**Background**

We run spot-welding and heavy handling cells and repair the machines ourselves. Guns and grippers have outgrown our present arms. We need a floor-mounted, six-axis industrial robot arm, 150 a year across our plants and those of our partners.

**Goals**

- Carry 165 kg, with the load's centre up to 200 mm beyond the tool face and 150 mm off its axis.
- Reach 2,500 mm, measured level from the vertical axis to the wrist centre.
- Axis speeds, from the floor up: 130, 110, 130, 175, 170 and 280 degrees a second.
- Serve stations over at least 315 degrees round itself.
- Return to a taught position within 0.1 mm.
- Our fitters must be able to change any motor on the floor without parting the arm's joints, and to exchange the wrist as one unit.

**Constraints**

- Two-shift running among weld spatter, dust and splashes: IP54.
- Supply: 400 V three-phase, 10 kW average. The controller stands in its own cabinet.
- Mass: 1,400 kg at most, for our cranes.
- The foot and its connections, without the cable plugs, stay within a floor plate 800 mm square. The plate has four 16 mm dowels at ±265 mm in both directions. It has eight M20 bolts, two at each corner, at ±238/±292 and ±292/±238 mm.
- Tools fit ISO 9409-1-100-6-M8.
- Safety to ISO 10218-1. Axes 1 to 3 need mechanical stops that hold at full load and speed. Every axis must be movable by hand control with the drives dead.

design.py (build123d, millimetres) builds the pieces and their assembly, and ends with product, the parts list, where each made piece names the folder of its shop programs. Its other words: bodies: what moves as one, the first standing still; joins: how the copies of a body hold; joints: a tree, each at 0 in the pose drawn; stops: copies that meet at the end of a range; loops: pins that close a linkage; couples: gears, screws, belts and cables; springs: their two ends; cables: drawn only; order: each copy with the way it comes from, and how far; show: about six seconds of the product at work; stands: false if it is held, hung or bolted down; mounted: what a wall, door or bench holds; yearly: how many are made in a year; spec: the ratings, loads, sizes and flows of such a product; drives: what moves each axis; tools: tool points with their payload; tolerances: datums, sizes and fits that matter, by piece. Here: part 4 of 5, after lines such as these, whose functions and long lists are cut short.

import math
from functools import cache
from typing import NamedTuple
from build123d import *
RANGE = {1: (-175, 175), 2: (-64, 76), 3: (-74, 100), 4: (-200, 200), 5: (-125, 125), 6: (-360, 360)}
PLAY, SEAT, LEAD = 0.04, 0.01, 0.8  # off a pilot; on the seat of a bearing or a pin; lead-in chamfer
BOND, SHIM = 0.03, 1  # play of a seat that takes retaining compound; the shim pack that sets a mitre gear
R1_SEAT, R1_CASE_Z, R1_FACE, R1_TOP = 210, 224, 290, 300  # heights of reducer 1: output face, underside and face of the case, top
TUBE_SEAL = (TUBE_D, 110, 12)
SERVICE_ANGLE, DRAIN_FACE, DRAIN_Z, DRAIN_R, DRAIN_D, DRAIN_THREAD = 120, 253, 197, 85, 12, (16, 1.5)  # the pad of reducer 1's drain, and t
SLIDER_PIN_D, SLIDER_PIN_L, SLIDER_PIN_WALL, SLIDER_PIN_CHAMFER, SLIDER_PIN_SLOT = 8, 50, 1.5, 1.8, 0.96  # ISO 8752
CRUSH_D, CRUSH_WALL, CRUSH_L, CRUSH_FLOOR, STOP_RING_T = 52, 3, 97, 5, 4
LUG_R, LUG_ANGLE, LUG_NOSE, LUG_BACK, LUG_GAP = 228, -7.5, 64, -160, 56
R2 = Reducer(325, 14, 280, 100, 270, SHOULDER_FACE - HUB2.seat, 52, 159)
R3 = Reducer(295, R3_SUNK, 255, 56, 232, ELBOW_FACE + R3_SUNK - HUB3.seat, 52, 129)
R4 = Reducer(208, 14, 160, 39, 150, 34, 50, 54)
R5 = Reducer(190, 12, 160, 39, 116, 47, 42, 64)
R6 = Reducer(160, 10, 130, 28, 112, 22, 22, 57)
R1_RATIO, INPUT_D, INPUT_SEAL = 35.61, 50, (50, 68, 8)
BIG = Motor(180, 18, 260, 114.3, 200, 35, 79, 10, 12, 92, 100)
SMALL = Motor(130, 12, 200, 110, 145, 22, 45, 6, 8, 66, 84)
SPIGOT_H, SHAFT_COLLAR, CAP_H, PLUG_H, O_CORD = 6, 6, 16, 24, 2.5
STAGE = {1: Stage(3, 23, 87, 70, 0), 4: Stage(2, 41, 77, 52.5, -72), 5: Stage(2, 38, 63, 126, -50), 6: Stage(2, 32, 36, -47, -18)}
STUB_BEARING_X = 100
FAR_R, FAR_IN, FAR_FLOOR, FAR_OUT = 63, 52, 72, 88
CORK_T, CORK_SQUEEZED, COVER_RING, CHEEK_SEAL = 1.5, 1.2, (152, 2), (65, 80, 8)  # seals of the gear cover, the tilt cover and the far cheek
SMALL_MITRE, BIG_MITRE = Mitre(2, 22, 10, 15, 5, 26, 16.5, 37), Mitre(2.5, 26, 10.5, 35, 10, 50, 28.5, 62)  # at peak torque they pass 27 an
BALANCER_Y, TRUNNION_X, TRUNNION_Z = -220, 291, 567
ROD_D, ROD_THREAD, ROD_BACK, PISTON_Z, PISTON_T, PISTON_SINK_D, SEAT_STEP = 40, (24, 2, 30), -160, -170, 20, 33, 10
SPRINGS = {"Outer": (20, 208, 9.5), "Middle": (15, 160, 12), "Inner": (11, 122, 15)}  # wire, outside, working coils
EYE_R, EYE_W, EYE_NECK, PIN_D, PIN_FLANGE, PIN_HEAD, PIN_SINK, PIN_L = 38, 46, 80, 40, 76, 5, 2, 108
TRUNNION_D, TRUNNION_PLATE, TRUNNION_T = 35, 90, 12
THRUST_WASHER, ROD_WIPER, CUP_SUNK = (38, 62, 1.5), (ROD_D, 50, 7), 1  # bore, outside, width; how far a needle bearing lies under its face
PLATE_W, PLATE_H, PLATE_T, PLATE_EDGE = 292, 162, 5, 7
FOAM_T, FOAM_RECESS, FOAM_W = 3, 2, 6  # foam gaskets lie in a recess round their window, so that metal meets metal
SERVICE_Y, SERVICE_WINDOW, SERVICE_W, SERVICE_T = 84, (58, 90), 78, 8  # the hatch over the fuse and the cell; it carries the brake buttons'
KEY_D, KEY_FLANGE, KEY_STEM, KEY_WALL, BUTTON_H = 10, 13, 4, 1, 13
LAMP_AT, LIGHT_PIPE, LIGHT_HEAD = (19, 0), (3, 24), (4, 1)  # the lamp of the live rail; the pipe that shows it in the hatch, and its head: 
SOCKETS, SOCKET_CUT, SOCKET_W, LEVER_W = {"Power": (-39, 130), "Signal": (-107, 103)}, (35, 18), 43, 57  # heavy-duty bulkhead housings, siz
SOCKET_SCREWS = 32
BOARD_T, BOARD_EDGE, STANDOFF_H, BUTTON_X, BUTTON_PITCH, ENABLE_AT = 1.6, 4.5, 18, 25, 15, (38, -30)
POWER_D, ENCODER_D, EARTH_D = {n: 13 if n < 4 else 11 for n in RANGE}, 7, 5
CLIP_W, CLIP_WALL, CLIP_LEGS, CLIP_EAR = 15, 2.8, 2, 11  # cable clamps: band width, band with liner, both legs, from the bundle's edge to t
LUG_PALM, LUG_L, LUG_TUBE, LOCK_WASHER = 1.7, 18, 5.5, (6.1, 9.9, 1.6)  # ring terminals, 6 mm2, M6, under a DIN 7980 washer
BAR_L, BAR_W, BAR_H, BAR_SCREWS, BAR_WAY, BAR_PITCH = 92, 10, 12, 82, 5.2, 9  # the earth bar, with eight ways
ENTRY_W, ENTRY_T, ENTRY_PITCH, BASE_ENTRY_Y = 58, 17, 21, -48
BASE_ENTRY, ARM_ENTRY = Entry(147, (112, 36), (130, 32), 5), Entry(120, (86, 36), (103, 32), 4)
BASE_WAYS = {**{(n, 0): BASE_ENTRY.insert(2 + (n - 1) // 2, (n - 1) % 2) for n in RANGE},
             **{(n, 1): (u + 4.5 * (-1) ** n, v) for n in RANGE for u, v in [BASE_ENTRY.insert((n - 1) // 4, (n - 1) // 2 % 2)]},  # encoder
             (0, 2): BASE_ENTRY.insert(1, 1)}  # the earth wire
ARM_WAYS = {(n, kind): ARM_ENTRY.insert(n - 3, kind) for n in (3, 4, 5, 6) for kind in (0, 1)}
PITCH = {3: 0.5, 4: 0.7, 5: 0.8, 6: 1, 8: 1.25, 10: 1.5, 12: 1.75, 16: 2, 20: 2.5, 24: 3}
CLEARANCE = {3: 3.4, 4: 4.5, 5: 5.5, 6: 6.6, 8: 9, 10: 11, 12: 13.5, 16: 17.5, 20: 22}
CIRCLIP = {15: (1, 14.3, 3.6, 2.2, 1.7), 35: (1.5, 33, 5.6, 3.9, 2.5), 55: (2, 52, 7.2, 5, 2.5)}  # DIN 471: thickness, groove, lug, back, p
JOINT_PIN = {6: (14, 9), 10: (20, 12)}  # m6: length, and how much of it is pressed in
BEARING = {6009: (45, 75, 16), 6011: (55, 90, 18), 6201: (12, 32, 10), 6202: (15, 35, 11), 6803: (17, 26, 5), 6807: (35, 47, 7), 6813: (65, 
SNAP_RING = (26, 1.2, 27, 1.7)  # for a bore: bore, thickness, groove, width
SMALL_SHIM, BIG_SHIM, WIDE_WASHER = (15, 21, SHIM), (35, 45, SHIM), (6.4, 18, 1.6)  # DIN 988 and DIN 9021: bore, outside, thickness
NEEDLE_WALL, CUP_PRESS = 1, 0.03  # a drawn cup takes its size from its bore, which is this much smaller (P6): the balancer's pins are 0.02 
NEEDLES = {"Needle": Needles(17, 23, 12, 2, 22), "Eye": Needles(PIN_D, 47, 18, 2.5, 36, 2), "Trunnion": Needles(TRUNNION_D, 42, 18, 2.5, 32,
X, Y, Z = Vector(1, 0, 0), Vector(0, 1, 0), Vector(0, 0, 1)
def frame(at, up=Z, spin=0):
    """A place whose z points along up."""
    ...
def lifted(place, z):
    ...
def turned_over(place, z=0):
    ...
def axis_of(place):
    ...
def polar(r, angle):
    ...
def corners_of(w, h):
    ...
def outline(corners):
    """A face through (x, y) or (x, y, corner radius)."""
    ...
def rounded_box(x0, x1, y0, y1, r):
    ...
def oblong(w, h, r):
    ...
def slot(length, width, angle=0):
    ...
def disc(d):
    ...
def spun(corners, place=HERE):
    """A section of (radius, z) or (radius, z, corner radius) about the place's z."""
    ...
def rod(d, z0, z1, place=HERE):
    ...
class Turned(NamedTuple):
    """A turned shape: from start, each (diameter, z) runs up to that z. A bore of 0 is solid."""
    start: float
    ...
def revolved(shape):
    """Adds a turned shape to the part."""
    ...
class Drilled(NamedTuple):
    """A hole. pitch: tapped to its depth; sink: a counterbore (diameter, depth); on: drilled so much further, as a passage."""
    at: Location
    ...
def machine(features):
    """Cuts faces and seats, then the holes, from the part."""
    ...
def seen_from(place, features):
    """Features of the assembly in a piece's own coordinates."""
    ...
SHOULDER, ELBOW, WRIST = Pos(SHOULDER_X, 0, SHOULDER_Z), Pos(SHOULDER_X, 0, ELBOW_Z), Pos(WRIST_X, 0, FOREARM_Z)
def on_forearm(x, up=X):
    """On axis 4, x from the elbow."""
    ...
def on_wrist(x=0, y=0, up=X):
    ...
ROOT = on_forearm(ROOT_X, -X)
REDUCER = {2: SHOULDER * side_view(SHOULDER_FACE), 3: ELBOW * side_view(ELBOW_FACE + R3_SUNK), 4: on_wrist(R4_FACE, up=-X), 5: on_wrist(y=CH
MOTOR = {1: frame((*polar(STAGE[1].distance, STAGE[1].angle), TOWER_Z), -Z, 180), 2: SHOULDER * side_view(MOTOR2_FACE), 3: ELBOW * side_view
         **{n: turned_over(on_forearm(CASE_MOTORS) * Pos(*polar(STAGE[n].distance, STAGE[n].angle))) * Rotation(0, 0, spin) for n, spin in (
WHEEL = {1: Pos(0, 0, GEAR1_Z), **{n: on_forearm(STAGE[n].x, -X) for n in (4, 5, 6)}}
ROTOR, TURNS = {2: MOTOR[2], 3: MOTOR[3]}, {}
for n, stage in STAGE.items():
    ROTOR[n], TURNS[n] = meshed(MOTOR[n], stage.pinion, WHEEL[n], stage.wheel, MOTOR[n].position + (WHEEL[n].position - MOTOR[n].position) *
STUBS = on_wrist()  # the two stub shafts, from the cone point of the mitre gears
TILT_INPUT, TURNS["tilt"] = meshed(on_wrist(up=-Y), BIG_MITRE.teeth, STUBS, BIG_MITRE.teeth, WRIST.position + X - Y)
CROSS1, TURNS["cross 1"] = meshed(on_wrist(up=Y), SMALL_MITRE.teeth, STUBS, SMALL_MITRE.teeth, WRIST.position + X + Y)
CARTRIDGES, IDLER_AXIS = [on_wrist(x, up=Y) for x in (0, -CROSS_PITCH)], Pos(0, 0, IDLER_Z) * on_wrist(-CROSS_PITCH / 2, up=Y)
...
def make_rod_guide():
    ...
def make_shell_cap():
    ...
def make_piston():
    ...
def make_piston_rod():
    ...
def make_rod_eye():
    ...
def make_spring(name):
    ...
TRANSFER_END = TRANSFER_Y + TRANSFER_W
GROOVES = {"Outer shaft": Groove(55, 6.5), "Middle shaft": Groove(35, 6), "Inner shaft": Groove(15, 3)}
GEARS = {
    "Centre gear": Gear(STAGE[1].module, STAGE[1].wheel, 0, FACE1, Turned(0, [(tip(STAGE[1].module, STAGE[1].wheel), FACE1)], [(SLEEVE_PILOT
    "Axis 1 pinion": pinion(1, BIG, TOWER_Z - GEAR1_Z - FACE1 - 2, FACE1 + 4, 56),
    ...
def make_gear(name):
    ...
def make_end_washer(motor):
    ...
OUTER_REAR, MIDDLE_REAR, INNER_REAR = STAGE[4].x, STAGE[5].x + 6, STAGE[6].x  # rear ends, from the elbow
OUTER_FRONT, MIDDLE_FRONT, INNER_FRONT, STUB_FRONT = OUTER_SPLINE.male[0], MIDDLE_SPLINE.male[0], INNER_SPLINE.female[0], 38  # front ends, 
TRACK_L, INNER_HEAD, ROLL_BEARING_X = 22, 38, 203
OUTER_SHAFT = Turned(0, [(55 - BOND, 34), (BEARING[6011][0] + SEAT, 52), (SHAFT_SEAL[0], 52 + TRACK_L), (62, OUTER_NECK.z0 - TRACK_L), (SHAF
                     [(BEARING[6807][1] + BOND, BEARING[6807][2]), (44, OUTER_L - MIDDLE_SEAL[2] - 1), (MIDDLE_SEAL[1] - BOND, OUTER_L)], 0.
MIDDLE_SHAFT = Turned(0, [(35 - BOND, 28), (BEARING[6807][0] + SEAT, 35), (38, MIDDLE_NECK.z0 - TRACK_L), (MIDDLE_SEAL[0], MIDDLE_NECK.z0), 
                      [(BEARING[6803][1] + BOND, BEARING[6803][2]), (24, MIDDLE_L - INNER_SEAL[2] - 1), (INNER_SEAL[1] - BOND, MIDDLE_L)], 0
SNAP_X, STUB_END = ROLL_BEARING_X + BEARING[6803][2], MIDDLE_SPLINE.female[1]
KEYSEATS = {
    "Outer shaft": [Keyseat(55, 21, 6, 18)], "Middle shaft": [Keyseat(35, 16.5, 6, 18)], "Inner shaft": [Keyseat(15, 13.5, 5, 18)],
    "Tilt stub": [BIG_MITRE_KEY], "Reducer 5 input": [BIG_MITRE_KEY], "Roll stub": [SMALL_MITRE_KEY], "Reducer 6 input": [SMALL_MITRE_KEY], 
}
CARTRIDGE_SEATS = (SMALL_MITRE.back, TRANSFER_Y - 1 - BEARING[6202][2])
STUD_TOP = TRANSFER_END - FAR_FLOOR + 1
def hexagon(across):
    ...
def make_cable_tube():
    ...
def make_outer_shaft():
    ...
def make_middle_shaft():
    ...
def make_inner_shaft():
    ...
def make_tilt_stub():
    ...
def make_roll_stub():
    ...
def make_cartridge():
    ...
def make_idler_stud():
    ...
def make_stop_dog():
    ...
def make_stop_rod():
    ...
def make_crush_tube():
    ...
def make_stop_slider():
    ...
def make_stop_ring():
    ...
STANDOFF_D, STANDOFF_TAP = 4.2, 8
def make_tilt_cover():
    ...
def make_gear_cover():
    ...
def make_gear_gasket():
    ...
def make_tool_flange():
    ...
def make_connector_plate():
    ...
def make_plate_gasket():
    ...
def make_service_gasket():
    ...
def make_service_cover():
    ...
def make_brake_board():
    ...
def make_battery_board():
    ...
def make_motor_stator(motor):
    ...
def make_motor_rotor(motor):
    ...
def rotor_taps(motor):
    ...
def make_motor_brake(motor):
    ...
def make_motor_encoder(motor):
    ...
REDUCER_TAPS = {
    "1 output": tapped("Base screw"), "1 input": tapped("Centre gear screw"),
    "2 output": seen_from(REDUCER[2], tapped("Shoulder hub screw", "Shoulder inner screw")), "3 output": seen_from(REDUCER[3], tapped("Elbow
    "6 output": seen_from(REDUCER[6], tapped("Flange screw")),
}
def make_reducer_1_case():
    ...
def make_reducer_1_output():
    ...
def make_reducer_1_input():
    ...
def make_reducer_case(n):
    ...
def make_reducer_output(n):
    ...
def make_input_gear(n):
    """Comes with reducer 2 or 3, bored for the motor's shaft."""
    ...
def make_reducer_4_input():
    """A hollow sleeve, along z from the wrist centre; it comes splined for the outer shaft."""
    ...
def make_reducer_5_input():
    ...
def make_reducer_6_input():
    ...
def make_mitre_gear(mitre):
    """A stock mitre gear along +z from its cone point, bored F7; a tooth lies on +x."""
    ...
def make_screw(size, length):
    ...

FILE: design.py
@cache
def make_bearing_ring(number, outer):
    bore, d, width = BEARING[number]
    race = bore + 0.32 * (d - bore)
    gap = 0.05 * outer
    track = [(race + 2 * gap, 0.3 * width - gap), (bore + 0.7 * (d - bore) + 2 * gap, 0.7 * width + gap), (race + 2 * gap, width)]
    return turned_piece(Turned(0, [(d, width)], track, 0.3) if outer else Turned(0, track, [(bore, width)], 0.3))


@cache
def make_needle_cup(name):
    """A seal is drawn as part of its cup"""
    bore, d, length, needle, _, seal = NEEDLES[name]
    with BuildPart() as cup:
        extrude(disc(d), length)
        fillet(cup.edges().filter_by(GeomType.CIRCLE), 0.8 * NEEDLE_WALL)
        add(rod(d - 2 * NEEDLE_WALL, NEEDLE_WALL, length - seal - NEEDLE_WALL), mode=Mode.SUBTRACT)
        add(rod(bore + 0.4 * needle, 0, length - seal), mode=Mode.SUBTRACT)  # the lips keep the cage in
        add(rod(bore + PLAY, 0, length), mode=Mode.SUBTRACT)
    return cup.part


@cache
def make_needles(name):
    bore, _, length, needle, count, seal = NEEDLES[name]
    middle, room = (bore + needle) / 2, length - seal - 2 * NEEDLE_WALL
    with BuildPart() as needles:
        with Locations((0, 0, (length - seal) / 2)):
            Cylinder(middle + 0.25 * needle, room - 0.2)  # the cage
            Cylinder(middle - 0.2 * needle, room, mode=Mode.SUBTRACT)
            with PolarLocations(middle, count):
                Cylinder(needle / 2 - 0.01, room - 0.4 * needle - 0.6)
    return needles.part

def make_snap_ring():
    """Sprung into its groove."""
    _, t, groove, width = SNAP_RING
    with BuildPart() as ring:
        with BuildSketch():
            Circle(groove / 2)
            Circle(groove / 2 - width, mode=Mode.SUBTRACT)
            Rectangle(3 * width, groove, align=(Align.CENTER, Align.MAX), mode=Mode.SUBTRACT)
        extrude(amount=t)
    return ring.part


def make_washer(size):
    return turned_piece(Turned(0, [size[1:]], [(size[0] + 0.1, size[2])], 0))


@cache
def make_key(width, height, length):
    with BuildPart() as key:
        extrude(slot(length, width), height)
    return key.part


def make_circlip(shaft_d):
    """Sprung into its groove; it thins toward its lugs."""
    t, groove, lug, back, hole = CIRCLIP[shaft_d]
    r, across = groove / 2, 1.9 * hole
    with BuildPart() as ring:
        with BuildSketch():
            with Locations((0, 0.2 * back)):
                Circle(r + 0.8 * back)
            with Locations((-across, -0.6 * r), (across, -0.6 * r)):
                Rectangle(2 * hole, r + lug, align=(Align.CENTER, Align.MAX))
            Circle(r + lug, mode=Mode.INTERSECT)
            Circle(r, mode=Mode.SUBTRACT)
            Rectangle(2 * (across - hole), r + 2 * lug, align=(Align.CENTER, Align.MAX), mode=Mode.SUBTRACT)
            with Locations(*[(way * across, -math.sqrt((r + lug / 2) ** 2 - across ** 2)) for way in (1, -1)]):
                Circle(hole / 2, mode=Mode.SUBTRACT)
        extrude(amount=t)
    return ring.part


def make_diamond_pin(d):
    """What stands out of its seat is a slip fit on two lands, on its y."""
    (length, seated), land, across = JOINT_PIN[d], d / 8, 0.4 * d
    with BuildPart() as pin:
        revolved(Turned(0, [(d + SEAT, seated), (d - PLAY / 2, length)], chamfer=d / 10))
        with BuildSketch(Plane.XY.offset(seated)):
            Circle(d)
            Polygon((across, 0), (land, d / 2), (-land, d / 2), (-across, 0), (-land, -d / 2), (land, -d / 2), align=None, mode=Mode.SUBTRACT)
        extrude(amount=length - seated, mode=Mode.SUBTRACT)
    return pin.part


def make_shaft_seal(size):
    r, h, w = size[0] / 2, (size[1] - size[0]) / 2, size[2]
    ring = [(0.93, 0), (1, 0.1), (1, 0.9), (0.93, 1), (0.76, 1), (0.72, 0.95), (0.72, 0.28)]
    lip = [(0.3, 0.28), (0.25, 0.42), (0.3, 0.56), (0.36, 0.88), (0.23, 0.95), (0, 0.72), (0.205, 0.28), (0.22, 0)]
    with BuildPart() as seal:
        add(spun([*[(r + a * h, b * w) for a, b in ring], *[(r + a * w, b * w) for a, b in lip]]))
    return seal.part


def make_o_ring(bore, cord):
    with BuildPart() as ring:
        Torus((bore + cord) / 2, cord / 2)
    return ring.part


def make_bush(size):
    return turned_piece(Turned(0, [(size[1], size[2])], [(size[0], size[2])], 0.4))


def make_buffer(stop, held):
    """Pad and steel plate as one."""
    with BuildPart() as buffer:
        extrude(oblong(*stop.buffer[:2], 3), stop.buffer[2])
        fillet(buffer.edges().group_by(Axis.Z)[-1], 2)
        machine(seen_from(held.face, held.cleared(stop.buffer[2] - BUFFER_FLOOR)))
    return buffer.part


def make_plug(d, length=PLUG_L):
    with BuildPart() as plug:
        revolved(Turned(-length, [(d, 0)]))
        extrude(hexagon(d / 2), length / 2, dir=-Z, mode=Mode.SUBTRACT)
    return plug.part


def make_dowel():
    d, length = DOWEL
    with BuildPart() as dowel:
        revolved(Turned(0, [DOWEL], [(d - 2 * DOWEL_WALL, length)], 1, 0.1))
        extrude(rounded_box(-DOWEL_SLOT / 2, DOWEL_SLOT / 2, 0, d, 0), length, dir=Z, mode=Mode.SUBTRACT)
    return dowel.part


def make_slider_pin():
    with BuildPart() as pin:
        with Locations((0, 0, -SLIDER_PIN_L / 2)):
            Cylinder(SLIDER_PIN_D / 2, SLIDER_PIN_L)
            chamfer(pin.edges().filter_by(GeomType.CIRCLE), SLIDER_PIN_CHAMFER, 0.5 * SLIDER_PIN_WALL)
            Cylinder(SLIDER_PIN_D / 2 - SLIDER_PIN_WALL, SLIDER_PIN_L, mode=Mode.SUBTRACT)
        with Locations((0, -SLIDER_PIN_D / 2, -SLIDER_PIN_L / 2)):
            Box(SLIDER_PIN_SLOT, SLIDER_PIN_D, SLIDER_PIN_L, mode=Mode.SUBTRACT)
    return pin.part


def make_lock_washer():
    """Pressed flat."""
    bore, d, t = LOCK_WASHER
    with BuildPart() as washer:
        revolved(Turned(0, [(d, t)], [(bore, t)], 0))
        extrude(rounded_box(-0.15, 0.15, 0, d, 0), t, dir=Z, mode=Mode.SUBTRACT)
    return washer.part


def make_rubber_key():
    """Lies just under the hatch's outer face, so that nothing flat can press it; its stem ends 0.2 over the button."""
    r, top, tip = KEY_D / 2 - 0.05, SERVICE_T - 0.5, BUTTON_H - STANDOFF_H + 0.2
    with BuildPart() as key:
        add(spun([(0, tip), (KEY_STEM / 2, tip), (KEY_STEM / 2, top - KEY_WALL), (r - KEY_WALL, top - KEY_WALL), (r - KEY_WALL, FOAM_RECESS - KEY_WALL), (KEY_FLANGE / 2, FOAM_RECESS - KEY_WALL),
                  (KEY_FLANGE / 2, FOAM_RECESS), (r, FOAM_RECESS), (r, top, 1), (0, top)]))
    return key.part


def make_light_pipe():
    with BuildPart() as pipe:
        revolved(Turned(-LIGHT_PIPE[1], [(LIGHT_PIPE[0], 0), LIGHT_HEAD], chamfer=0.3))
    return pipe.part


def make_standoff():
    """Its head, which the plate's metal closes over, is left off"""
    return turned_piece(Turned(0, [(STANDOFF_D, STANDOFF_H)], [(0, STANDOFF_H - STANDOFF_TAP), (3, STANDOFF_H)], 0))


def cable_d(n, kind):
    return (ENCODER_D, EARTH_D)[kind - 1] if kind else POWER_D[n]


def make_entry_frame(entry, ways):
    with BuildPart() as block:
        with BuildSketch():
            RectangleRounded(entry.length, ENTRY_W, 5)
            with Locations(*corners_of(*entry.screws)):
                Circle(CLEARANCE[5] / 2, mode=Mode.SUBTRACT)
            for cable, spot in ways.items():
                with Locations(spot):
                    Circle(cable_d(*cable) / 2, mode=Mode.SUBTRACT)
        extrude(amount=ENTRY_T)
    return block.part


def make_clip(d):
    """A clamp with a long ear, band and liner as one."""
    r, screw = d / 2 + CLIP_WALL, d / 2 + CLIP_EAR
    with BuildPart() as clip:
        with BuildSketch(Plane.XZ):
            Rectangle(screw + CLIP_W / 2, CLIP_LEGS, align=Align.MIN)
            with Locations((0, r)):
                Circle(r)
                Circle(d / 2, mode=Mode.SUBTRACT)
        extrude(amount=CLIP_W / 2, both=True)
        add(rod(CLEARANCE[6], 0, CLIP_LEGS, Pos(screw, 0)), mode=Mode.SUBTRACT)
    return clip.part


def make_ring_terminal():
    with BuildPart() as lug:
        with BuildSketch():
            Circle(5)
            Rectangle(LUG_L - 8, LUG_TUBE, align=(Align.MIN, Align.CENTER))
            Circle(3.2, mode=Mode.SUBTRACT)
        extrude(amount=LUG_PALM)
        add(rod(LUG_TUBE, 8, LUG_L, frame((0, 0, LUG_TUBE / 2 + 0.2), X)))
    return lug.part


def make_earth_bar():
    """Its clamping screws are drawn as part of it"""
    with BuildPart() as bar:
        with BuildSketch():
            Rectangle(BAR_L, BAR_W)
            with Locations(*SCREWS["Bar earth screw"].spots):
                Circle(CLEARANCE[5] / 2, mode=Mode.SUBTRACT)
        extrude(amount=BAR_H)
        with Locations(*BAR_WAYS):
            Cylinder(BAR_WAY / 2, BAR_W, rotation=(90, 0, 0), mode=Mode.SUBTRACT)
            with Locations((0, 0, BAR_H - BAR_WAY)):
                Cylinder(3, 3, align=(Align.CENTER, Align.CENTER, Align.MIN))
    return bar.part


def make_socket(name):
    """A bulkhead housing with its pin insert, coding key and two locking levers, which lie open; levers and flange gasket are drawn as part of it"""
    length = SOCKETS[name][1]
    body, half = length - 10, length / 2 - 11
    with BuildPart() as socket:
        with BuildSketch():
            RectangleRounded(SOCKET_W, length + 10, 4)
            with Locations(*corners_of(SOCKET_SCREWS, length)):
                Circle(CLEARANCE[4] / 2, mode=Mode.SUBTRACT)
        extrude(amount=5)
        extrude(oblong(SOCKET_W, body, 5), 26)
        extrude(oblong(SOCKET_CUT[0] - 1, length - SOCKET_CUT[1] - 2, 3), -22)
        with BuildSketch(Plane.XY.offset(12)):
            for way in (1, -1):
                with Locations((0, way * (body / 2 - 3))):
                    RectangleRounded(LEVER_W, 36, 4)
                    Rectangle(LEVER_W - 10, 28, mode=Mode.SUBTRACT)
        extrude(amount=10)
        extrude(Pos(0, 0, 12) * outline([(-17, -half, 3), (17, -half, 3), (17, half - 8), (9, half), (-17, half, 3)]), 14, mode=Mode.SUBTRACT)
        with Locations(Pos(0, 0, 12)):
            with GridLocations(9, half / 3.4, 3, 6):
                Cylinder(1.5, 10, align=(Align.CENTER, Align.CENTER, Align.MIN))
    return socket.part


# ================================================================ assembly
SHAFT = {"Outer shaft": [on_forearm(OUTER_REAR, -X)], "Middle shaft": [on_forearm(MIDDLE_REAR, -X)], "Inner shaft": [on_forearm(INNER_REAR, -X)], "Tilt stub": [STUBS], "Roll stub": [STUBS], "Cross shaft": [CROSS1, CROSS2],
         "Reducer 5 input": [TILT_INPUT], "Reducer 6 input": [ROLL_INPUT]}
BEARINGS = {  # place, what carries the outer ring, what carries the inner ring
    6011: [(lifted(ROOT * ROOT_BEARING, -BEARING[6011][2]), "Forearm-1", "Outer shaft-1")],
    6807: [(SHAFT["Outer shaft"][0], "Outer shaft-1", "Middle shaft-1")],
    6803: [(SHAFT["Middle shaft"][0], "Middle shaft-1", "Inner shaft-1"), (on_wrist(ROLL_BEARING_X), "Tilt stub-1", "Roll stub-1")],
    6009: [(on_wrist(x), "Wrist housing-1", "Tilt stub-1") for x in (STUB_BEARING_X, WRIST_SEAT - BEARING[6009][2])],
    6202: [(lifted(p, y), f"Cartridge-{k + 1}", f"Cross shaft-{k + 1}") for k, p in enumerate(CARTRIDGES) for y in CARTRIDGE_SEATS],
    6201: [(lifted(IDLER, TRANSFER_END - BEARING[6201][2]), "Idler gear-1", "Idler stud-1")],
    6813: [(lifted(CARTRIDGES[0], FAR_FLOOR - BEARING[6813][2]), "Wrist fork-1", "Cartridge-1")],
}

CUPS = {  # place, and what the cup is pressed into
    "Needle": [(lifted(STUBS, STUB_FRONT + 1), "Tilt stub-1")],
    "Eye": [(lifted(p, EYE_W / 2 - EYE_IN), "Rod eye-1") for p in (EYE, turned_over(EYE))],
    "Trunnion": [(lifted(BALANCER * p, -TRUNNION_IN), "Balancer shell-1") for p in SHELL_BOSSES],
}
PLUG_SEATS = [*[(p, piece + "-1") for piece, spots in PLUGS.items() for p, _ in spots], (lifted(PIN_CAP, PIN_HEAD), "Eye pin-1"), *[(lifted(p, TRUNNION_T), f"Trunnion-{k + 1}") for k, p in enumerate(TRUNNIONS)]]


def keys(width, length):
    """The place and the shaft of each key of this size."""
    return [(p * seat.at, f"{name}-{k + 1}") for name, places in SHAFT.items() for k, p in enumerate(places) for seat in KEYSEATS[name] if (seat.width, seat.length) == (width, length)]


def joint_pins(d):
    """The place and the joint of each pin of this size."""
    return [(lifted(pin_place(name), -JOINT_PIN[d][1]), name) for name, (_, size, _) in PINNED.items() if size == d]


def screws(name):
    return [p * make_screw(SCREWS[name].size, SCREWS[name].length) for p in SCREWS[name].places()]


if __name__ == "__main__":
    big, small = ({"stator": make_motor_stator(m), "rotor": make_motor_rotor(m), "brake": make_motor_brake(m), "encoder": make_motor_encoder(m), "ring": make_o_ring(round(m.spigot), O_CORD)} for m in (BIG, SMALL))
    trunnion, thrust_washer, rod_bush, dowel, plug, standoff = make_trunnion(), make_washer(THRUST_WASHER), make_bush(ROD_BUSH), make_dowel(), make_plug(10), make_standoff()
    input_lip, shaft_lip, small_washer, cross_shaft, cartridge = make_shaft_seal(INPUT_SEAL), make_shaft_seal(SHAFT_SEAL), make_end_washer(SMALL), make_gear("Cross shaft"), make_cartridge()
    big_mitre, small_mitre, crush_tube, stop_ring = make_mitre_gear(BIG_MITRE), make_mitre_gear(SMALL_MITRE), make_crush_tube(), make_stop_ring()
    big_shim, small_shim, terminal, lock_washer, rubber_key = make_washer(BIG_SHIM), make_washer(SMALL_SHIM), make_ring_terminal(), make_lock_washer(), make_rubber_key()
    arm_entry, large_clip, small_diamond, large_diamond = make_entry_frame(ARM_ENTRY, ARM_WAYS), make_clip(CLIPS["Shoulder"][1]), make_diamond_pin(6), make_diamond_pin(10)
    shoulder_buffer, elbow_buffer = make_buffer(STOP2, SCREWS["Shoulder buffer 1 screw"]), make_buffer(STOP3, SCREWS["Elbow buffer 1 screw"])
    assembly = Compound(children=[
        make_base(),  # Base-1
        make_turntable(),  # Turntable-1
        SHOULDER * make_lower_arm(),  # Lower arm-1
        ELBOW * make_elbow_housing(),  # Elbow housing-1
        ROOT * make_forearm(),  # Forearm-1
        WRIST * make_wrist_housing(),  # Wrist housing-1
        WRIST * make_fork(),  # Wrist fork-1
        TILT_COVER * make_tilt_cover(),  # Tilt cover-1
        lifted(TILT_COVER, 0.375 * COVER_RING[1]) * make_o_ring(*COVER_RING),  # Tilt cover O-ring-1
        GEAR_COVER * make_gear_cover(),  # Gear cover-1
        GEAR_GASKET * make_gear_gasket(),  # Gear cover gasket-1
        FLANGE * make_tool_flange(),  # Tool flange-1
        BALANCER * make_shell(),  # Balancer shell-1
        SCREWS["Cap screw"].face * make_shell_cap(),  # Balancer cap-1
        BALANCER * make_rod_guide(),  # Rod guide-1
        BALANCER * make_piston(),  # Spring piston-1
        lifted(BALANCER, ROD_BACK) * make_piston_rod(),  # Balancer rod-1
        EYE * make_rod_eye(),  # Rod eye-1
        PIN_CAP * make_eye_pin(),  # Eye pin-1
        NEAR_SEAT * make_near_bracket(),  # Near bracket-1
        FAR_SEAT * make_far_bracket(),  # Far bracket-1
        YOKE * make_yoke(),  # Yoke-1
        *[p * trunnion for p in TRUNNIONS],  # Trunnion
        lifted(BALANCER, SPRING_SEATS["Outer"][0]) * make_spring("Outer"),  # Outer spring-1
        lifted(BALANCER, SPRING_SEATS["Middle"][0]) * make_spring("Middle"),  # Middle spring-1
        lifted(BALANCER, SPRING_SEATS["Inner"][0]) * make_spring("Inner"),  # Inner spring-1
        *[p * make_needle_cup("Trunnion") for p, _ in CUPS["Trunnion"]],  # Trunnion bearing cup
        *[p * make_needles("Trunnion") for p, _ in CUPS["Trunnion"]],  # Trunnion bearing needles
        *[BALANCER * p * thrust_washer for p in SHELL_BOSSES],  # Thrust washer
        *[p * make_needle_cup("Eye") for p, _ in CUPS["Eye"]],  # Eye bearing cup
        *[p * make_needles("Eye") for p, _ in CUPS["Eye"]],  # Eye bearing needles
        *[lifted(BALANCER, z) * rod_bush for z in (GUIDE.start, GUIDE.inside[1][1])],  # Rod bush
        lifted(BALANCER, GUIDE_FACE - ROD_WIPER[2]) * make_shaft_seal(ROD_WIPER),  # Rod wiper-1
        *[lifted(p, -DOWEL_IN) * dowel for p in NEAR_DOWELS + FAR_DOWELS],  # Dowel
        make_cable_tube(),  # Cable tube-1
        Pos(0, 0, R1_SEAT - TUBE_SEAL[2]) * make_shaft_seal(TUBE_SEAL),  # Tube seal-1
        make_reducer_1_case(),  # Reducer 1 case-1
        make_reducer_1_output(),  # Reducer 1 output-1
        make_reducer_1_input(),  # Reducer 1 input-1
        REDUCER[2] * make_reducer_case(2),  # Reducer 2 case-1
        REDUCER[2] * make_reducer_output(2),  # Reducer 2 output-1
        ROTOR[2] * make_input_gear(2),  # Reducer 2 input-1
        REDUCER[3] * make_reducer_case(3),  # Reducer 3 case-1
        REDUCER[3] * make_reducer_output(3),  # Reducer 3 output-1
        ROTOR[3] * make_input_gear(3),  # Reducer 3 input-1
        REDUCER[4] * make_reducer_case(4),  # Reducer 4 case-1
        REDUCER[4] * make_reducer_output(4),  # Reducer 4 output-1
        on_wrist() * make_reducer_4_input(),  # Reducer 4 input-1
        REDUCER[5] * make_reducer_case(5),  # Reducer 5 case-1
        REDUCER[5] * make_reducer_output(5),  # Reducer 5 output-1
        TILT_INPUT * make_reducer_5_input(),  # Reducer 5 input-1
        REDUCER[6] * make_reducer_case(6),  # Reducer 6 case-1
        REDUCER[6] * make_reducer_output(6),  # Reducer 6 output-1
        ROLL_INPUT * make_reducer_6_input(),  # Reducer 6 input-1
        *[MOTOR[n] * big["stator"] for n in (1, 2, 3)],  # Main motor stator
        *[ROTOR[n] * big["rotor"] for n in (1, 2, 3)],  # Main motor rotor
        *[MOTOR[n] * big["brake"] for n in (1, 2, 3)],  # Main motor brake
        *[MOTOR[n] * big["encoder"] for n in (1, 2, 3)],  # Main motor encoder
        *[lifted(MOTOR[n], 0.4 * O_CORD) * big["ring"] for n in (1, 2, 3)],  # Main motor O-ring
        *[MOTOR[n] * small["stator"] for n in (4, 5, 6)],  # Wrist motor stator
        *[ROTOR[n] * small["rotor"] for n in (4, 5, 6)],  # Wrist motor rotor
        *[MOTOR[n] * small["brake"] for n in (4, 5, 6)],  # Wrist motor brake
        *[MOTOR[n] * small["encoder"] for n in (4, 5, 6)],  # Wrist motor encoder
        *[lifted(MOTOR[n], 0.4 * O_CORD) * small["ring"] for n in (4, 5, 6)],  # Wrist motor O-ring
        *[turned_over(input_seal(n)) * input_lip for n in (2, 3)],  # Input seal
        ROTOR[1] * make_gear("Axis 1 pinion"),  # Axis 1 pinion-1
        WHEEL[1] * make_gear("Centre gear"),  # Centre gear-1
        ROTOR[4] * make_gear("Axis 4 pinion"),  # Axis 4 pinion-1
        WHEEL[4] * make_gear("Axis 4 wheel"),  # Axis 4 wheel-1
        ROTOR[5] * make_gear("Axis 5 pinion"),  # Axis 5 pinion-1
        WHEEL[5] * make_gear("Axis 5 wheel"),  # Axis 5 wheel-1
        ROTOR[6] * make_gear("Axis 6 pinion"),  # Axis 6 pinion-1
        WHEEL[6] * make_gear("Axis 6 wheel"),  # Axis 6 wheel-1
        lifted(ROTOR[1], BIG.shaft_l + END_GAP) * make_end_washer(BIG),  # Large end washer-1
        *[lifted(ROTOR[n], SMALL.shaft_l + END_GAP) * small_washer for n in (4, 5, 6)],  # Small end washer
        SHAFT["Outer shaft"][0] * make_outer_shaft(),  # Outer shaft-1
        SHAFT["Middle shaft"][0] * make_middle_shaft(),  # Middle shaft-1
        SHAFT["Inner shaft"][0] * make_inner_shaft(),  # Inner shaft-1
        STUBS * make_tilt_stub(),  # Tilt stub-1
        STUBS * make_roll_stub(),  # Roll stub-1
        *[p * cross_shaft for p in (CROSS1, CROSS2)],  # Cross shaft
        *[p * cartridge for p in CARTRIDGES],  # Cartridge
        IDLER * make_gear("Idler gear"),  # Idler gear-1
        IDLER_STUD * make_idler_stud(),  # Idler stud-1
        lifted(IDLER_STUD, STUD_TOP) * make_washer(WIDE_WASHER),  # Idler washer-1
        *[p * big_mitre for p in BIG_MITRES],  # Large mitre gear
        *[p * small_mitre for p in SMALL_MITRES],  # Small mitre gear
        *[lifted(p, BIG_MITRE.back - SHIM) * big_shim for p in BIG_MITRES],  # Large shim
        *[lifted(p, SMALL_MITRE.back - SHIM) * small_shim for p in SMALL_MITRES],  # Small shim
        *[p * make_needle_cup("Needle") for p, _ in CUPS["Needle"]],  # Needle bearing cup
        *[p * make_needles("Needle") for p, _ in CUPS["Needle"]],  # Needle bearing needles
        lifted(STUBS, SNAP_X) * make_snap_ring(),  # Snap ring-1
        lifted(CARTRIDGES[0], FAR_FLOOR - BEARING[6813][2] - CHEEK_SEAL[2]) * make_shaft_seal(CHEEK_SEAL),  # Cheek seal-1
        *[lifted(ROOT * p, -SHAFT_SEAL[2] - SEAL_SUNK) * shaft_lip for p in SEAL_SEATS],  # Shaft seal
        lifted(SHAFT["Outer shaft"][0], OUTER_SHAFT.inside[1][1]) * make_shaft_seal(MIDDLE_SEAL),  # Middle seal-1
        lifted(SHAFT["Middle shaft"][0], MIDDLE_SHAFT.inside[1][1]) * make_shaft_seal(INNER_SEAL),  # Inner seal-1
        *[p * make_bearing_ring(6011, True) for p, *_ in BEARINGS[6011]],  # Bearing 6011 outer ring
        *[p * make_bearing_ring(6011, False) for p, *_ in BEARINGS[6011]],  # Bearing 6011 inner ring
        *[p * make_bearing_ring(6807, True) for p, *_ in BEARINGS[6807]],  # Bearing 6807 outer ring
        *[p * make_bearing_ring(6807, False) for p, *_ in BEARINGS[6807]],  # Bearing 6807 inner ring
        *[p * make_bearing_ring(6803, True) for p, *_ in BEARINGS[6803]],  # Bearing 6803 outer ring
        *[p * make_bearing_ring(6803, False) for p, *_ in BEARINGS[6803]],  # Bearing 6803 inner ring
        *[p * make_bearing_ring(6009, True) for p, *_ in BEARINGS[6009]],  # Bearing 6009 outer ring
        *[p * make_bearing_ring(6009, False) for p, *_ in BEARINGS[6009]],  # Bearing 6009 inner ring
        *[p * make_bearing_ring(6202, True) for p, *_ in BEARINGS[6202]],  # Bearing 6202 outer ring
        *[p * make_bearing_ring(6202, False) for p, *_ in BEARINGS[6202]],  # Bearing 6202 inner ring
        *[p * make_bearing_ring(6201, True) for p, *_ in BEARINGS[6201]],  # Bearing 6201 outer ring
        *[p * make_bearing_ring(6201, False) for p, *_ in BEARINGS[6201]],  # Bearing 6201 inner ring
        *[p * make_bearing_ring(6813, True) for p, *_ in BEARINGS[6813]],  # Bearing 6813 outer ring
        *[p * make_bearing_ring(6813, False) for p, *_ in BEARINGS[6813]],  # Bearing 6813 inner ring
        *[p * make_key(5, 5, 18) for p, _ in keys(5, 18)],  # Key 5x18
        *[p * make_key(6, 6, 18) for p, _ in keys(6, 18)],  # Key 6x18
        *[p * make_key(10, 6, 22) for p, _ in keys(10, 22)],  # Key 10x22
        SHAFT["Outer shaft"][0] * GROOVES["Outer shaft"].ring * make_circlip(55),  # Circlip 55-1
        SHAFT["Middle shaft"][0] * GROOVES["Middle shaft"].ring * make_circlip(35),  # Circlip 35-1
        SHAFT["Inner shaft"][0] * GROOVES["Inner shaft"].ring * make_circlip(15),  # Circlip 15-1
        *[p * small_diamond for p, _ in joint_pins(6)],  # Diamond pin 6
        *[p * large_diamond for p, _ in joint_pins(10)],  # Diamond pin 10
        DOG * make_stop_dog(),  # Stop dog-1
        STOP_ROD * make_stop_rod(),  # Stop rod-1
        STOP_ROD * make_stop_slider(),  # Stop slider-1
        *[p * crush_tube for p in CRUSH_TUBES],  # Crush tube
        *[lifted(p, CRUSH_L) * stop_ring for p in CRUSH_TUBES],  # Stop ring
        STOP_ROD * frame((SLIDER_PIN_L / 2, 0, 0), X) * make_slider_pin(),  # Slider pin-1
        *[p * shoulder_buffer for p in STOP2.buffers()],  # Shoulder buffer
        *[p * elbow_buffer for p in STOP3.buffers()],  # Elbow buffer
        *[p * plug for p, _ in PLUG_SEATS],  # Grease plug
        DRAIN * make_plug(DRAIN_THREAD[0], DRAIN_PLUG_L),  # Drain plug-1
        ENTRIES["Base"] * make_entry_frame(BASE_ENTRY, BASE_WAYS),  # Base cable entry-1
        *[ENTRIES[name] * arm_entry for name in ("Lower", "Upper")],  # Arm cable entry
        *[CLIPS[name][0] * large_clip for name in ("Shoulder", "Elbow")],  # Large cable clip
        CLIPS["Motor"][0] * make_clip(CLIPS["Motor"][1]),  # Small cable clip-1
        *[p * terminal for p in EARTHS.values()],  # Earth terminal
        *[lifted(p, LUG_PALM) * lock_washer for p in EARTHS.values()],  # Earth lock washer
        EARTH_BAR * make_earth_bar(),  # Earth bar-1
        lifted(PLATE, -FOAM_RECESS) * make_plate_gasket(),  # Plate gasket-1
        PLATE * make_connector_plate(),  # Connector plate-1
        lifted(SERVICE, FOAM_RECESS - FOAM_T) * make_service_gasket(),  # Service gasket-1
        SERVICE * make_service_cover(),  # Service cover-1
        *[SERVICE * p * rubber_key for p in BUTTON_KEYS],  # Rubber key
        SERVICE * LAMP_WINDOW * make_light_pipe(),  # Light pipe-1
        SOCKET_PLACES[0] * make_socket("Power"),  # Power socket-1
        SOCKET_PLACES[1] * make_socket("Signal"),  # Signal socket-1

        *[turned_over(PLATE * Pos(u, v, PLATE_T)) * standoff for u, v in STANDOFF_SPOTS],  # Standoff
        BRAKE_BOARD_PLACE * make_brake_board(),  # Brake release board-1
        BATTERY_BOARD_PLACE * make_battery_board(),  # Battery board-1
        *screws("Base screw"),  # Base screw
        *screws("Centre gear screw"),  # Centre gear screw
        *screws("Turntable screw"),  # Turntable screw
        *screws("Motor 1 screw"),  # Motor 1 screw
        *screws("Motor 2 screw"),  # Motor 2 screw
        *screws("Motor 3 screw"),  # Motor 3 screw
        *screws("Motor 4 screw"),  # Motor 4 screw
        *screws("Motor 5 screw"),  # Motor 5 screw
        *screws("Motor 6 screw"),  # Motor 6 screw
        *screws("Pinion 1 thread lock screw"),  # Pinion 1 thread lock screw
        *screws("Pinion 2 thread lock screw"),  # Pinion 2 thread lock screw
        *screws("Pinion 3 thread lock screw"),  # Pinion 3 thread lock screw
        *screws("Pinion 4 thread lock screw"),  # Pinion 4 thread lock screw
        *screws("Pinion 5 thread lock screw"),  # Pinion 5 thread lock screw
        *screws("Pinion 6 thread lock screw"),  # Pinion 6 thread lock screw
        *screws("Shoulder case screw"),  # Shoulder case screw
        *screws("Shoulder hub screw"),  # Shoulder hub screw
        *screws("Shoulder inner screw"),  # Shoulder inner screw
        *screws("Elbow case screw"),  # Elbow case screw
        *screws("Elbow hub screw"),  # Elbow hub screw
        *screws("Elbow inner screw"),  # Elbow inner screw
        *screws("Forearm screw"),  # Forearm screw
        *screws("Collar screw"),  # Collar screw
        *screws("Wrist screw"),  # Wrist screw
        *screws("Tilt screw"),  # Tilt screw
        *screws("Tilt cover screw"),  # Tilt cover screw
        *screws("Cartridge 1 screw"),  # Cartridge 1 screw
        *screws("Cartridge 2 screw"),  # Cartridge 2 screw
        *screws("Idler screw"),  # Idler screw
        *screws("Gear cover screw"),  # Gear cover screw
        *screws("Nose screw"),  # Nose screw
        *screws("Flange screw"),  # Flange screw
        *screws("Near bracket screw"),  # Near bracket screw
        *screws("Far bracket screw"),  # Far bracket screw
        *screws("Near trunnion screw"),  # Near trunnion screw
        *screws("Far trunnion screw"),  # Far trunnion screw
        *screws("Yoke screw"),  # Yoke screw
        *screws("Guide screw"),  # Guide screw
        *screws("Cap screw"),  # Cap screw
        *screws("Piston screw"),  # Piston screw
        *screws("Pin screw"),  # Pin screw
        *screws("Shoulder buffer 1 screw"),  # Shoulder buffer 1 screw
        *screws("Shoulder buffer 2 screw"),  # Shoulder buffer 2 screw
        *screws("Elbow buffer 1 screw"),  # Elbow buffer 1 screw
        *screws("Elbow buffer 2 screw"),  # Elbow buffer 2 screw
        *screws("Plate screw"),  # Plate screw
        *screws("Socket screw"),  # Socket screw
        *screws("Board screw"),  # Board screw
        *screws("Service screw"),  # Service screw
        *screws("Base entry screw"),  # Base entry screw
        *screws("Lower entry screw"),  # Lower entry screw
        *screws("Upper entry screw"),  # Upper entry screw
        *screws("Shoulder clip screw"),  # Shoulder clip screw
        *screws("Elbow clip screw"),  # Elbow clip screw
        *screws("Motor clip screw"),  # Motor clip screw
        *screws("Box earth screw"),  # Box earth screw
        *screws("Arm earth screw"),  # Arm earth screw
        *screws("Bar earth screw"),  # Bar earth screw
    ])


# ================================================================ the product
ORANGE, BLACK, STEEL, DARK = "#d8501a paint", "black paint", "ground steel", "blackened steel"


def made(material, finish, *names):
    return {name: {"folder": name.lower().replace(" ", "_"), "material": material, "finish": finish} for name in names}


def threads(holes):
    return [{"male": False, "d": h.d, "pitch": h.pitch, "from": list(h.at.position), "to": list(lifted(h.at, -h.depth).position)} for h in holes]


def male(d, pitch, z0, z1):
    return [{"male": True, "d": d, "pitch": pitch, "from": [0, 0, z0], "to": [0, 0, z1]}]


def bought(name, material, finish, grams, thread=()):
    return {"bought": name, "material": material, "finish": finish, "grams": grams, **({"threads": thread} if thread else {})}


MOTORS = {"Main": (BIG, "AC servo motor 180 frame, 400 V, 5.5 kW, 35 N m rated, 102 N m peak, 1500 rpm rated, 3000 rpm at most, with 24 V brake 72 N m, multi-turn absolute encoder, thermal protector (PTC thermistor) and shaft seal", (19500, 8000, 1400, 500)),
          "Wrist": (SMALL, "AC servo motor 130 frame, 400 V, 2.6 kW, 12.5 N m rated, 37 N m peak, 2000 rpm rated, 3000 rpm at most, with 24 V brake 20 N m, multi-turn absolute encoder, thermal protector (PTC thermistor) and shaft seal", (7500, 3000, 900, 300))}
REDUCERS = {  # their joint faces, the cartridges' and the forearm's root are put together with flange sealant
    1: (f"hollow cycloidal reducer RV-320C class, ratio {R1_RATIO}, 3136 N m rated, 7840 N m peak, with main bearings for 20580 N m and seals", (39000, 41000, 3000)),
    2: (f"cycloidal reducer RV-500N class, ratio {R2.ratio}, 4900 N m rated, 12250 N m peak, with main bearings for 11000 N m and seals", (14000, 43200, 1600)),
    3: (f"cycloidal reducer RV-380N class, ratio {R3.ratio}, 3724 N m rated, 9310 N m peak, with main bearings for 7050 N m and seals", (13500, 30500, 1100)),
    4: (f"cycloidal reducer RV-100N class with a hollow, splined input gear, ratio {R4.ratio}, 980 N m rated, 2450 N m peak, with main bearings for 2700 N m and seals", (2600, 9200, 700)),
    5: (f"cycloidal reducer size 100, ratio {R5.ratio}, 980 N m rated, 2450 N m peak, with main bearings for 2150 N m and seals", (4000, 4200, 800)),
    6: (f"cycloidal reducer size 50, ratio {R6.ratio}, 500 N m rated, 1250 N m peak, with main bearings for 1660 N m and seals", (1250, 3800, 200)),
}
PAINTED_OVER = ("Forearm screw", "Collar screw", "Nose screw", "Tilt cover screw", "Guide screw", "Cap screw", "Gear cover screw")
KEY_SIZES = ((5, 5, 18), (6, 6, 18), (10, 6, 22))

pieces = {
    **made("ductile iron", ORANGE, "Base", "Turntable", "Lower arm", "Elbow housing", "Forearm", "Wrist housing", "Wrist fork", "Balancer shell", "Yoke"),
    **made("structural steel S355", ORANGE, "Near bracket", "Far bracket", "Balancer cap", "Tilt cover"),
    **made("aluminium 6061-T6", ORANGE, "Gear cover", "Service cover"),
    **made("alloy steel 42CrMo4", ORANGE, "Tool flange"), **made("case-hardening steel 16MnCr5", ORANGE, "Trunnion", "Eye pin"),
    **made("steel C45", ORANGE, "Rod guide", "Rod eye", "Cable tube"),
    **made("steel C45", DARK, "Spring piston", "Cartridge", "Idler stud", "Large end washer", "Small end washer"),
    **made("steel C45", "chrome", "Balancer rod"),
    **made("alloy steel 42CrMo4", STEEL, "Outer shaft", "Middle shaft", "Inner shaft", "Tilt stub"),
    **made("alloy steel 42CrMo4", DARK, "Stop dog", "Stop rod", "Stop slider"), **made("mild steel S235", "zinc steel", "Crush tube"), **made("rubber NBR", "black rubber", "Stop ring"),
    **made("case-hardening steel 16MnCr5", STEEL, "Roll stub", *GEARS),
    **made("spring steel", DARK, *[f"{name} spring" for name in SPRINGS]),
    **made("cork", "cork", "Gear cover gasket"),
    **made("mild steel S235", ORANGE, "Connector plate"), **made("foam", "black rubber", "Plate gasket", "Service gasket"), **made("FR4", "green plastic", "Brake release board", "Battery board"),
    **{f"{kind} motor {part}": bought(name, "steel", STEEL if part in ("rotor", "brake") else BLACK, g, threads(rotor_taps(motor)) if part == "rotor" else ())
       for kind, (motor, name, grams) in MOTORS.items() for part, g in zip(("stator", "rotor", "brake", "encoder"), grams)},
    **{f"{kind} motor O-ring": {"bought": f"ORING {round(motor.spigot)}x{O_CORD}"} for kind, (motor, *_) in MOTORS.items()}, "Tilt cover O-ring": {"bought": "ORING {}x{}".format(*COVER_RING)},
    **{f"Reducer {n} {part}": bought(name, "hardened steel", ORANGE if n > 3 and part != "input" else DARK, g, threads(REDUCER_TAPS.get(f"{n} {part}", [])))
       for n, (name, grams) in REDUCERS.items() for part, g in zip(("case", "output", "input"), grams)},
    **{f"{size} mitre gear": bought(f"mitre bevel gear, module {m.module}, {m.teeth} teeth, face {m.face}, bore {m.bore} with keyway {m.key}, case-hardened", "hardened steel", STEEL, grams)
       for size, m, grams in (("Large", BIG_MITRE, 330), ("Small", SMALL_MITRE, 95))},
    **{f"Bearing {number} {ring} ring": bought(f"ball bearing {number}{', open' if number == 6009 else '-2RS'}{' C3' * (number == 6201)}, {bore} x {d} x {width}", "bearing steel", STEEL, round(share * (d * d - bore * bore) * width / 220, 1))
       for number, (bore, d, width) in BEARING.items() for ring, share in (("outer", 0.6), ("inner", 0.4))},
    **{f"{name} bearing {part}": bought(f"drawn cup needle bearing HK{n.bore}{n.length}{'-RS, sealed on one side' * bool(n.seal)}, {n.bore} x {n.d} x {n.length}", "bearing steel", STEEL, round(share * (n.d ** 2 - n.bore ** 2) * n.length / 260, 1))
       for name, n in NEEDLES.items() for part, share in (("cup", 0.55), ("needles", 0.45))},
    "Snap ring": bought("snap ring for bores SB {} x {}, groove {}".format(*SNAP_RING), "spring steel", DARK, 1.2),
    **{name: bought("shim ring DIN 988, {} x {} x {}".format(*size), "steel", STEEL, grams) for name, size, grams in (("Small shim", SMALL_SHIM, 1.3), ("Large shim", BIG_SHIM, 4.9))},
    "Idler washer": bought("large washer DIN 9021 M6", "steel", "zinc steel", 2.8),
    **{f"Key {w}x{l}": bought(f"parallel key DIN6885{'-3' * (h < w)} A {w} x {h} x {l}, steel C45", "steel C45", STEEL, round(w * h * l / 135, 1)) for w, h, l in KEY_SIZES},
    **{f"Circlip {d}": bought(f"shaft circlip DIN 471 {d} x {t}, groove {groove}", "spring steel", DARK, round(t * groove * back / 48, 1)) for d, (t, groove, _, back, _) in CIRCLIP.items()},
    **{f"Diamond pin {d}": bought(f"diamond locating pin {d} x {length}, shank m6, lands f7, hardened", "hardened steel", STEEL, round(d * d * length / 180, 1)) for d, (length, _) in JOINT_PIN.items()},
    **{name: bought("rotary shaft seal {} x {} x {}, type A, nbr".format(*size), "rubber", "black rubber", grams)
       for name, size, grams in (("Tube seal", TUBE_SEAL, 85), ("Input seal", INPUT_SEAL, 28), ("Shaft seal", SHAFT_SEAL, 36), ("Middle seal", MIDDLE_SEAL, 11), ("Inner seal", INNER_SEAL, 2), ("Cheek seal", CHEEK_SEAL, 28))},
    "Rod bush": bought("wrapped composite bush {} x {} x {}".format(*ROD_BUSH), "bronze", "bronze", 80),
    "Rod wiper": bought("rod wiper {} x {} x {}, nbr in a metal case".format(*ROD_WIPER), "rubber", "black rubber", 10),
    "Thrust washer": bought("composite thrust washer {} x {} x {}, PTFE on steel".format(*THRUST_WASHER), "bronze", "bronze", 21),
    **{name: bought("polyurethane stop buffer {} x {} x {}, 95 Shore A, on a steel plate with two holes for M6".format(*stop.buffer), "rubber", "black rubber", grams)
       for name, stop, grams in (("Shoulder buffer", STOP2, 130), ("Elbow buffer", STOP3, 75))},
    **{f"{name} cable entry": bought(f"split {kind}cable entry frame with {2 * entry.columns} rubber grommets and strain relief, cut-out {entry.cut[0]} x {entry.cut[1]}, IP54", "PA6", "black plastic", grams)
       for name, kind, entry, grams in (("Base", "metallised EMC ", BASE_ENTRY, 150), ("Arm", "", ARM_ENTRY, 120))},
    **{f"{size} cable clip": bought(f"rubber-lined cable clamp DIN 3016-1, {CLIPS[name][1]} x {CLIP_W}, for M6", "zinc steel", "black rubber", grams) for size, name, grams in (("Large", "Shoulder", 23), ("Small", "Motor", 18))},
    "Earth terminal": bought("bare ring terminal 6 mm2, M6", "copper", "tin", 2.1),
    "Earth bar": bought(f"brass earth bar {BAR_L} x {BAR_W} x {BAR_H}, eight screw terminals for 1.5 to 16 mm2, two holes for M5", "brass", "brass", 80),
    "Earth lock washer": bought("spring lock washer M6, DIN 7980, square section, {} x {} x {}".format(*LOCK_WASHER), "zinc steel", "zinc steel", 0.5),
    "Rubber key": bought(f"silicone push-button boot {KEY_D} mm with flange and stem, for a tact switch", "silicone", "black rubber", 0.5),
    "Grease plug": bought("taper screw plug DIN906 M10x1, steel, hexagon socket 5", "steel", ORANGE, 4, male(10, 1, 0, -PLUG_L)),
    "Drain plug": bought("taper screw plug DIN906 M16x1.5, steel, hexagon socket 8", "steel", ORANGE, 12, male(*DRAIN_THREAD, 0, -DRAIN_PLUG_L)),
    "Light pipe": bought("round panel light pipe {} x {} with head, clear polycarbonate".format(*LIGHT_PIPE), "PC", "clear", 0.2),
    "Power socket": bought("heavy-duty connector, bulkhead housing 24 B with two levers and six pin modules of three contacts, 690 V 40 A, IP65", "aluminium", "grey paint", 430),
    "Signal socket": bought("heavy-duty connector, bulkhead housing 16 B with two levers and 72-pin insert, 250 V 10 A, IP65", "aluminium", "grey paint", 280),
    "Dowel": bought("slotted spring pin ISO 8752 {} x {}, heavy duty, 70.16 kN".format(*DOWEL), "spring steel", DARK, 14.5),
    "Slider pin": bought("slotted spring pin ISO 8752 {} x {}, heavy duty, 42.76 kN".format(SLIDER_PIN_D, SLIDER_PIN_L), "spring steel", DARK, 11.2),
    "Standoff": bought(f"self-clinching standoff M3 x {STANDOFF_H}, blind, steel", "zinc steel", "zinc steel", 1.6, threads([Drilled(Pos(0, 0, STANDOFF_H), 3, STANDOFF_TAP, PITCH[3])])),
    **{name: {"bought": f"ISO4762 M{s.size}x{s.length}", "finish": "zinc steel" if name == "Pin screw" or "earth" in name else ORANGE if name in PAINTED_OVER else DARK} for name, s in SCREWS.items()},
}
pieces["Balancer rod"]["threads"] = male(*ROD_THREAD[:2], ROD_RELIEF[2], ROD_L + ROD_THREAD[2])
pieces["Rod eye"]["threads"] = threads(EYE_CUTS[-1:])


def copies(name, numbers=None):
    """The names of a piece's copies; without numbers, all screws of that name."""
    return [f"{name}-{k}" for k in numbers or range(1, len(SCREWS[name].spots) + 1)]


def first(*names):
    return [f"{name}-1" for name in names]


def all_screws(*names):
    return [copy for name in names for copy in copies(name + " screw")]


def motor_part(n, *parts):
    return [f"{'Main' if n < 4 else 'Wrist'} motor {part}-{(n - 1) % 3 + 1}" for part in parts]


def motor_fixed(n):
    return [*motor_part(n, "stator", "brake", "encoder", "O-ring"), *copies(f"Motor {n} screw")]


def end_washer_of(n):
    return "Large end washer-1" if n == 1 else f"Small end washer-{n - 3}"


bodies = {
    "base": first("Base", "Reducer 1 output"),
    "stop slider": [*first("Stop slider", "Stop rod", "Slider pin"), *copies("Crush tube", (1, 2)), *copies("Stop ring", (1, 2))],
    "turntable": [*first("Turntable", "Reducer 1 case", "Reducer 2 case", "Cable tube", "Input seal", "Near bracket", "Far bracket", "Yoke", "Large cable clip", "Small cable clip", "Stop dog"), *motor_fixed(1), *motor_fixed(2),
                  *copies("Trunnion", (1, 2)), *copies("Dowel", range(1, 5)), *all_screws("Turntable", "Shoulder case", "Near bracket", "Far bracket", "Near trunnion", "Far trunnion", "Yoke", "Shoulder clip", "Motor clip")],
    "lower arm": [*first("Lower arm", "Reducer 2 output", "Reducer 3 output", "Eye pin"), *copies("Shoulder buffer", (1, 2)), *copies("Elbow buffer", (1, 2)), *copies("Arm cable entry", (1, 2)), "Earth terminal-2", "Earth lock washer-2",
                  *all_screws("Shoulder hub", "Shoulder inner", "Elbow hub", "Elbow inner", "Pin", "Lower entry", "Upper entry", "Arm earth", "Shoulder buffer 1", "Shoulder buffer 2", "Elbow buffer 1", "Elbow buffer 2")],
    "upper arm": [*first("Elbow housing", "Forearm", "Reducer 3 case", "Reducer 4 case"), *copies("Shaft seal", (1, 2)), "Input seal-2", *[c for n in (3, 4, 5, 6) for c in motor_fixed(n)],
                  "Large cable clip-2", *all_screws("Elbow case", "Forearm", "Collar", "Elbow clip")],
    "wrist": [*first("Wrist housing", "Reducer 4 output", "Reducer 5 output", "Cartridge"), *all_screws("Wrist", "Tilt", "Cartridge 1")],
    "fork": [*first("Wrist fork", "Reducer 5 case", "Reducer 6 case", "Tilt cover", "Tilt cover O-ring", "Gear cover", "Gear cover gasket", "Cheek seal", "Idler stud", "Idler washer"), "Cartridge-2",
             *all_screws("Tilt cover", "Cartridge 2", "Idler", "Gear cover", "Nose")],
    "flange": [*first("Tool flange", "Reducer 6 output"), *all_screws("Flange")],
    "balancer": [*first("Balancer shell", "Balancer cap", "Rod guide", "Rod wiper", "Outer spring", "Middle spring", "Inner spring"), *copies("Thrust washer", (1, 2)), *copies("Rod bush", (1, 2)), *all_screws("Guide", "Cap")],
    "rod": first("Balancer rod", "Spring piston", "Rod eye", "Piston screw"),
    "centre gear": [*first("Centre gear", "Reducer 1 input"), *all_screws("Centre gear")],
    **{f"rotor {n}": [*motor_part(n, "rotor"), f"Pinion {n} thread lock screw-1", *([f"Axis {n} pinion-1", end_washer_of(n)] if n in STAGE else [f"Reducer {n} input-1"])] for n in range(1, 7)},
    "outer shaft": first("Outer shaft", "Axis 4 wheel", "Circlip 55", "Middle seal", "Reducer 4 input"),
    "middle shaft": first("Middle shaft", "Axis 5 wheel", "Circlip 35", "Inner seal", "Tilt stub", "Large mitre gear", "Large shim", "Snap ring"),
    "inner shaft": first("Inner shaft", "Axis 6 wheel", "Circlip 15", "Roll stub", "Small mitre gear", "Small shim"),
    "tilt input": ["Reducer 5 input-1", "Large mitre gear-2", "Large shim-2"],
    **{f"cross shaft {k}": [f"Cross shaft-{k}", f"Small mitre gear-{k + 1}", f"Small shim-{k + 1}"] for k in (1, 2)},
    "idler": first("Idler gear"),
    "roll input": ["Reducer 6 input-1", "Small mitre gear-4", "Small shim-4"],
}
SEATED = [*[(f"Bearing {number} {ring} ring-{k + 1}", host) for number, seats in BEARINGS.items() for k, (_, *hosts) in enumerate(seats) for ring, host in zip(("outer", "inner"), hosts)],
          *[(f"Key {w}x{l}-{k + 1}", shaft) for w, _, l in KEY_SIZES for k, (_, shaft) in enumerate(keys(w, l))],
          *[(f"Diamond pin {d}-{k + 1}", PINNED[name][0] + "-1") for d in JOINT_PIN for k, (_, name) in enumerate(joint_pins(d))]]
PLUGGED = [(f"Grease plug-{k + 1}", host, p) for k, (p, host) in enumerate(PLUG_SEATS)]
CUPPED = [(f"{name} bearing {part}-{k + 1}", host) for name, seats in CUPS.items() for k, (_, host) in enumerate(seats) for part in ("cup", "needles")]
for copy, host, *_ in [*SEATED, *PLUGGED, *CUPPED]:
    next(body for body in bodies.values() if host in body).append(copy)

BONDED = [*[(copy, host) for copy, host in SEATED if "outer" in copy and host != "Idler gear-1"], *[(c, "Service cover-1") for c in (*copies("Rubber key", range(1, len(BUTTON_KEYS) + 1)), "Light pipe-1")],
          *[pair for k in (1, 2) for pair in ((f"Stop ring-{k}", "Stop slider-1"), (f"Stop ring-{k}", f"Crush tube-{k}"), (f"Thrust washer-{k}", "Balancer shell-1"))],
          *zip(first("Outer shaft", "Middle shaft", "Inner shaft"), first("Axis 4 wheel", "Axis 5 wheel", "Axis 6 wheel")),
          *zip(copies("Large mitre gear", (1, 2)), first("Tilt stub", "Reducer 5 input")), *zip(copies("Small mitre gear", range(1, 5)), ["Roll stub-1", *copies("Cross shaft", (1, 2)), "Reducer 6 input-1"])]  # the gears, once their shims are chosen
PRESSED = [*[pair for pair in SEATED if pair not in BONDED], *CUPPED[::2], ("Cheek seal-1", "Wrist fork-1"), ("Cable tube-1", "Turntable-1"), ("Stop dog-1", "Turntable-1"), ("Tube seal-1", "Base-1"),
           ("Input seal-1", "Turntable-1"), ("Input seal-2", "Elbow housing-1"), *[(c, "Forearm-1") for c in copies("Shaft seal", (1, 2))], ("Middle seal-1", "Outer shaft-1"), ("Inner seal-1", "Middle shaft-1"),
           *[(c, "Rod guide-1") for c in (*copies("Rod bush", (1, 2)), "Rod wiper-1")], *[("Slider pin-1", c) for c in first("Stop slider", "Stop rod")],
           *[(c, "Turntable-1") for c in copies("Dowel", range(1, 5))], *[(c, "Connector plate-1") for c in copies("Standoff", range(1, 9))]]
SNAPPED = [*[(f"Circlip {groove.shaft_d}-1", shaft + "-1") for shaft, groove in GROOVES.items()], ("Snap ring-1", "Tilt stub-1")]


def hinge(name, on, moves, place, span=None):
    return {"name": name, "type": "hinge", "on": on, "moves": moves, "at": list(place.position), "axis": list(axis_of(place)), **({"range": list(span)} if span else {})}


def geared(follows, drive, ratio, *between, **words):
    return {"follows": follows, "drive": drive, "ratio": ratio, "between": list(between), **words}


def reduced(follows, n, ratio):
    return geared(follows, f"axis {n}", ratio, f"Reducer {n} input-1", f"Reducer {n} output-1", unit=True)


ROD_WAY = axis_of(BALANCER)
STROKE = max((STOP2.axis * Pos(*polar(LUG_R, LUG_ANGLE + a), STOP2.axis.position.Y - BALANCER_Y)).position.sub(PIVOT).length for a in RANGE[2]) - ROD_REACH
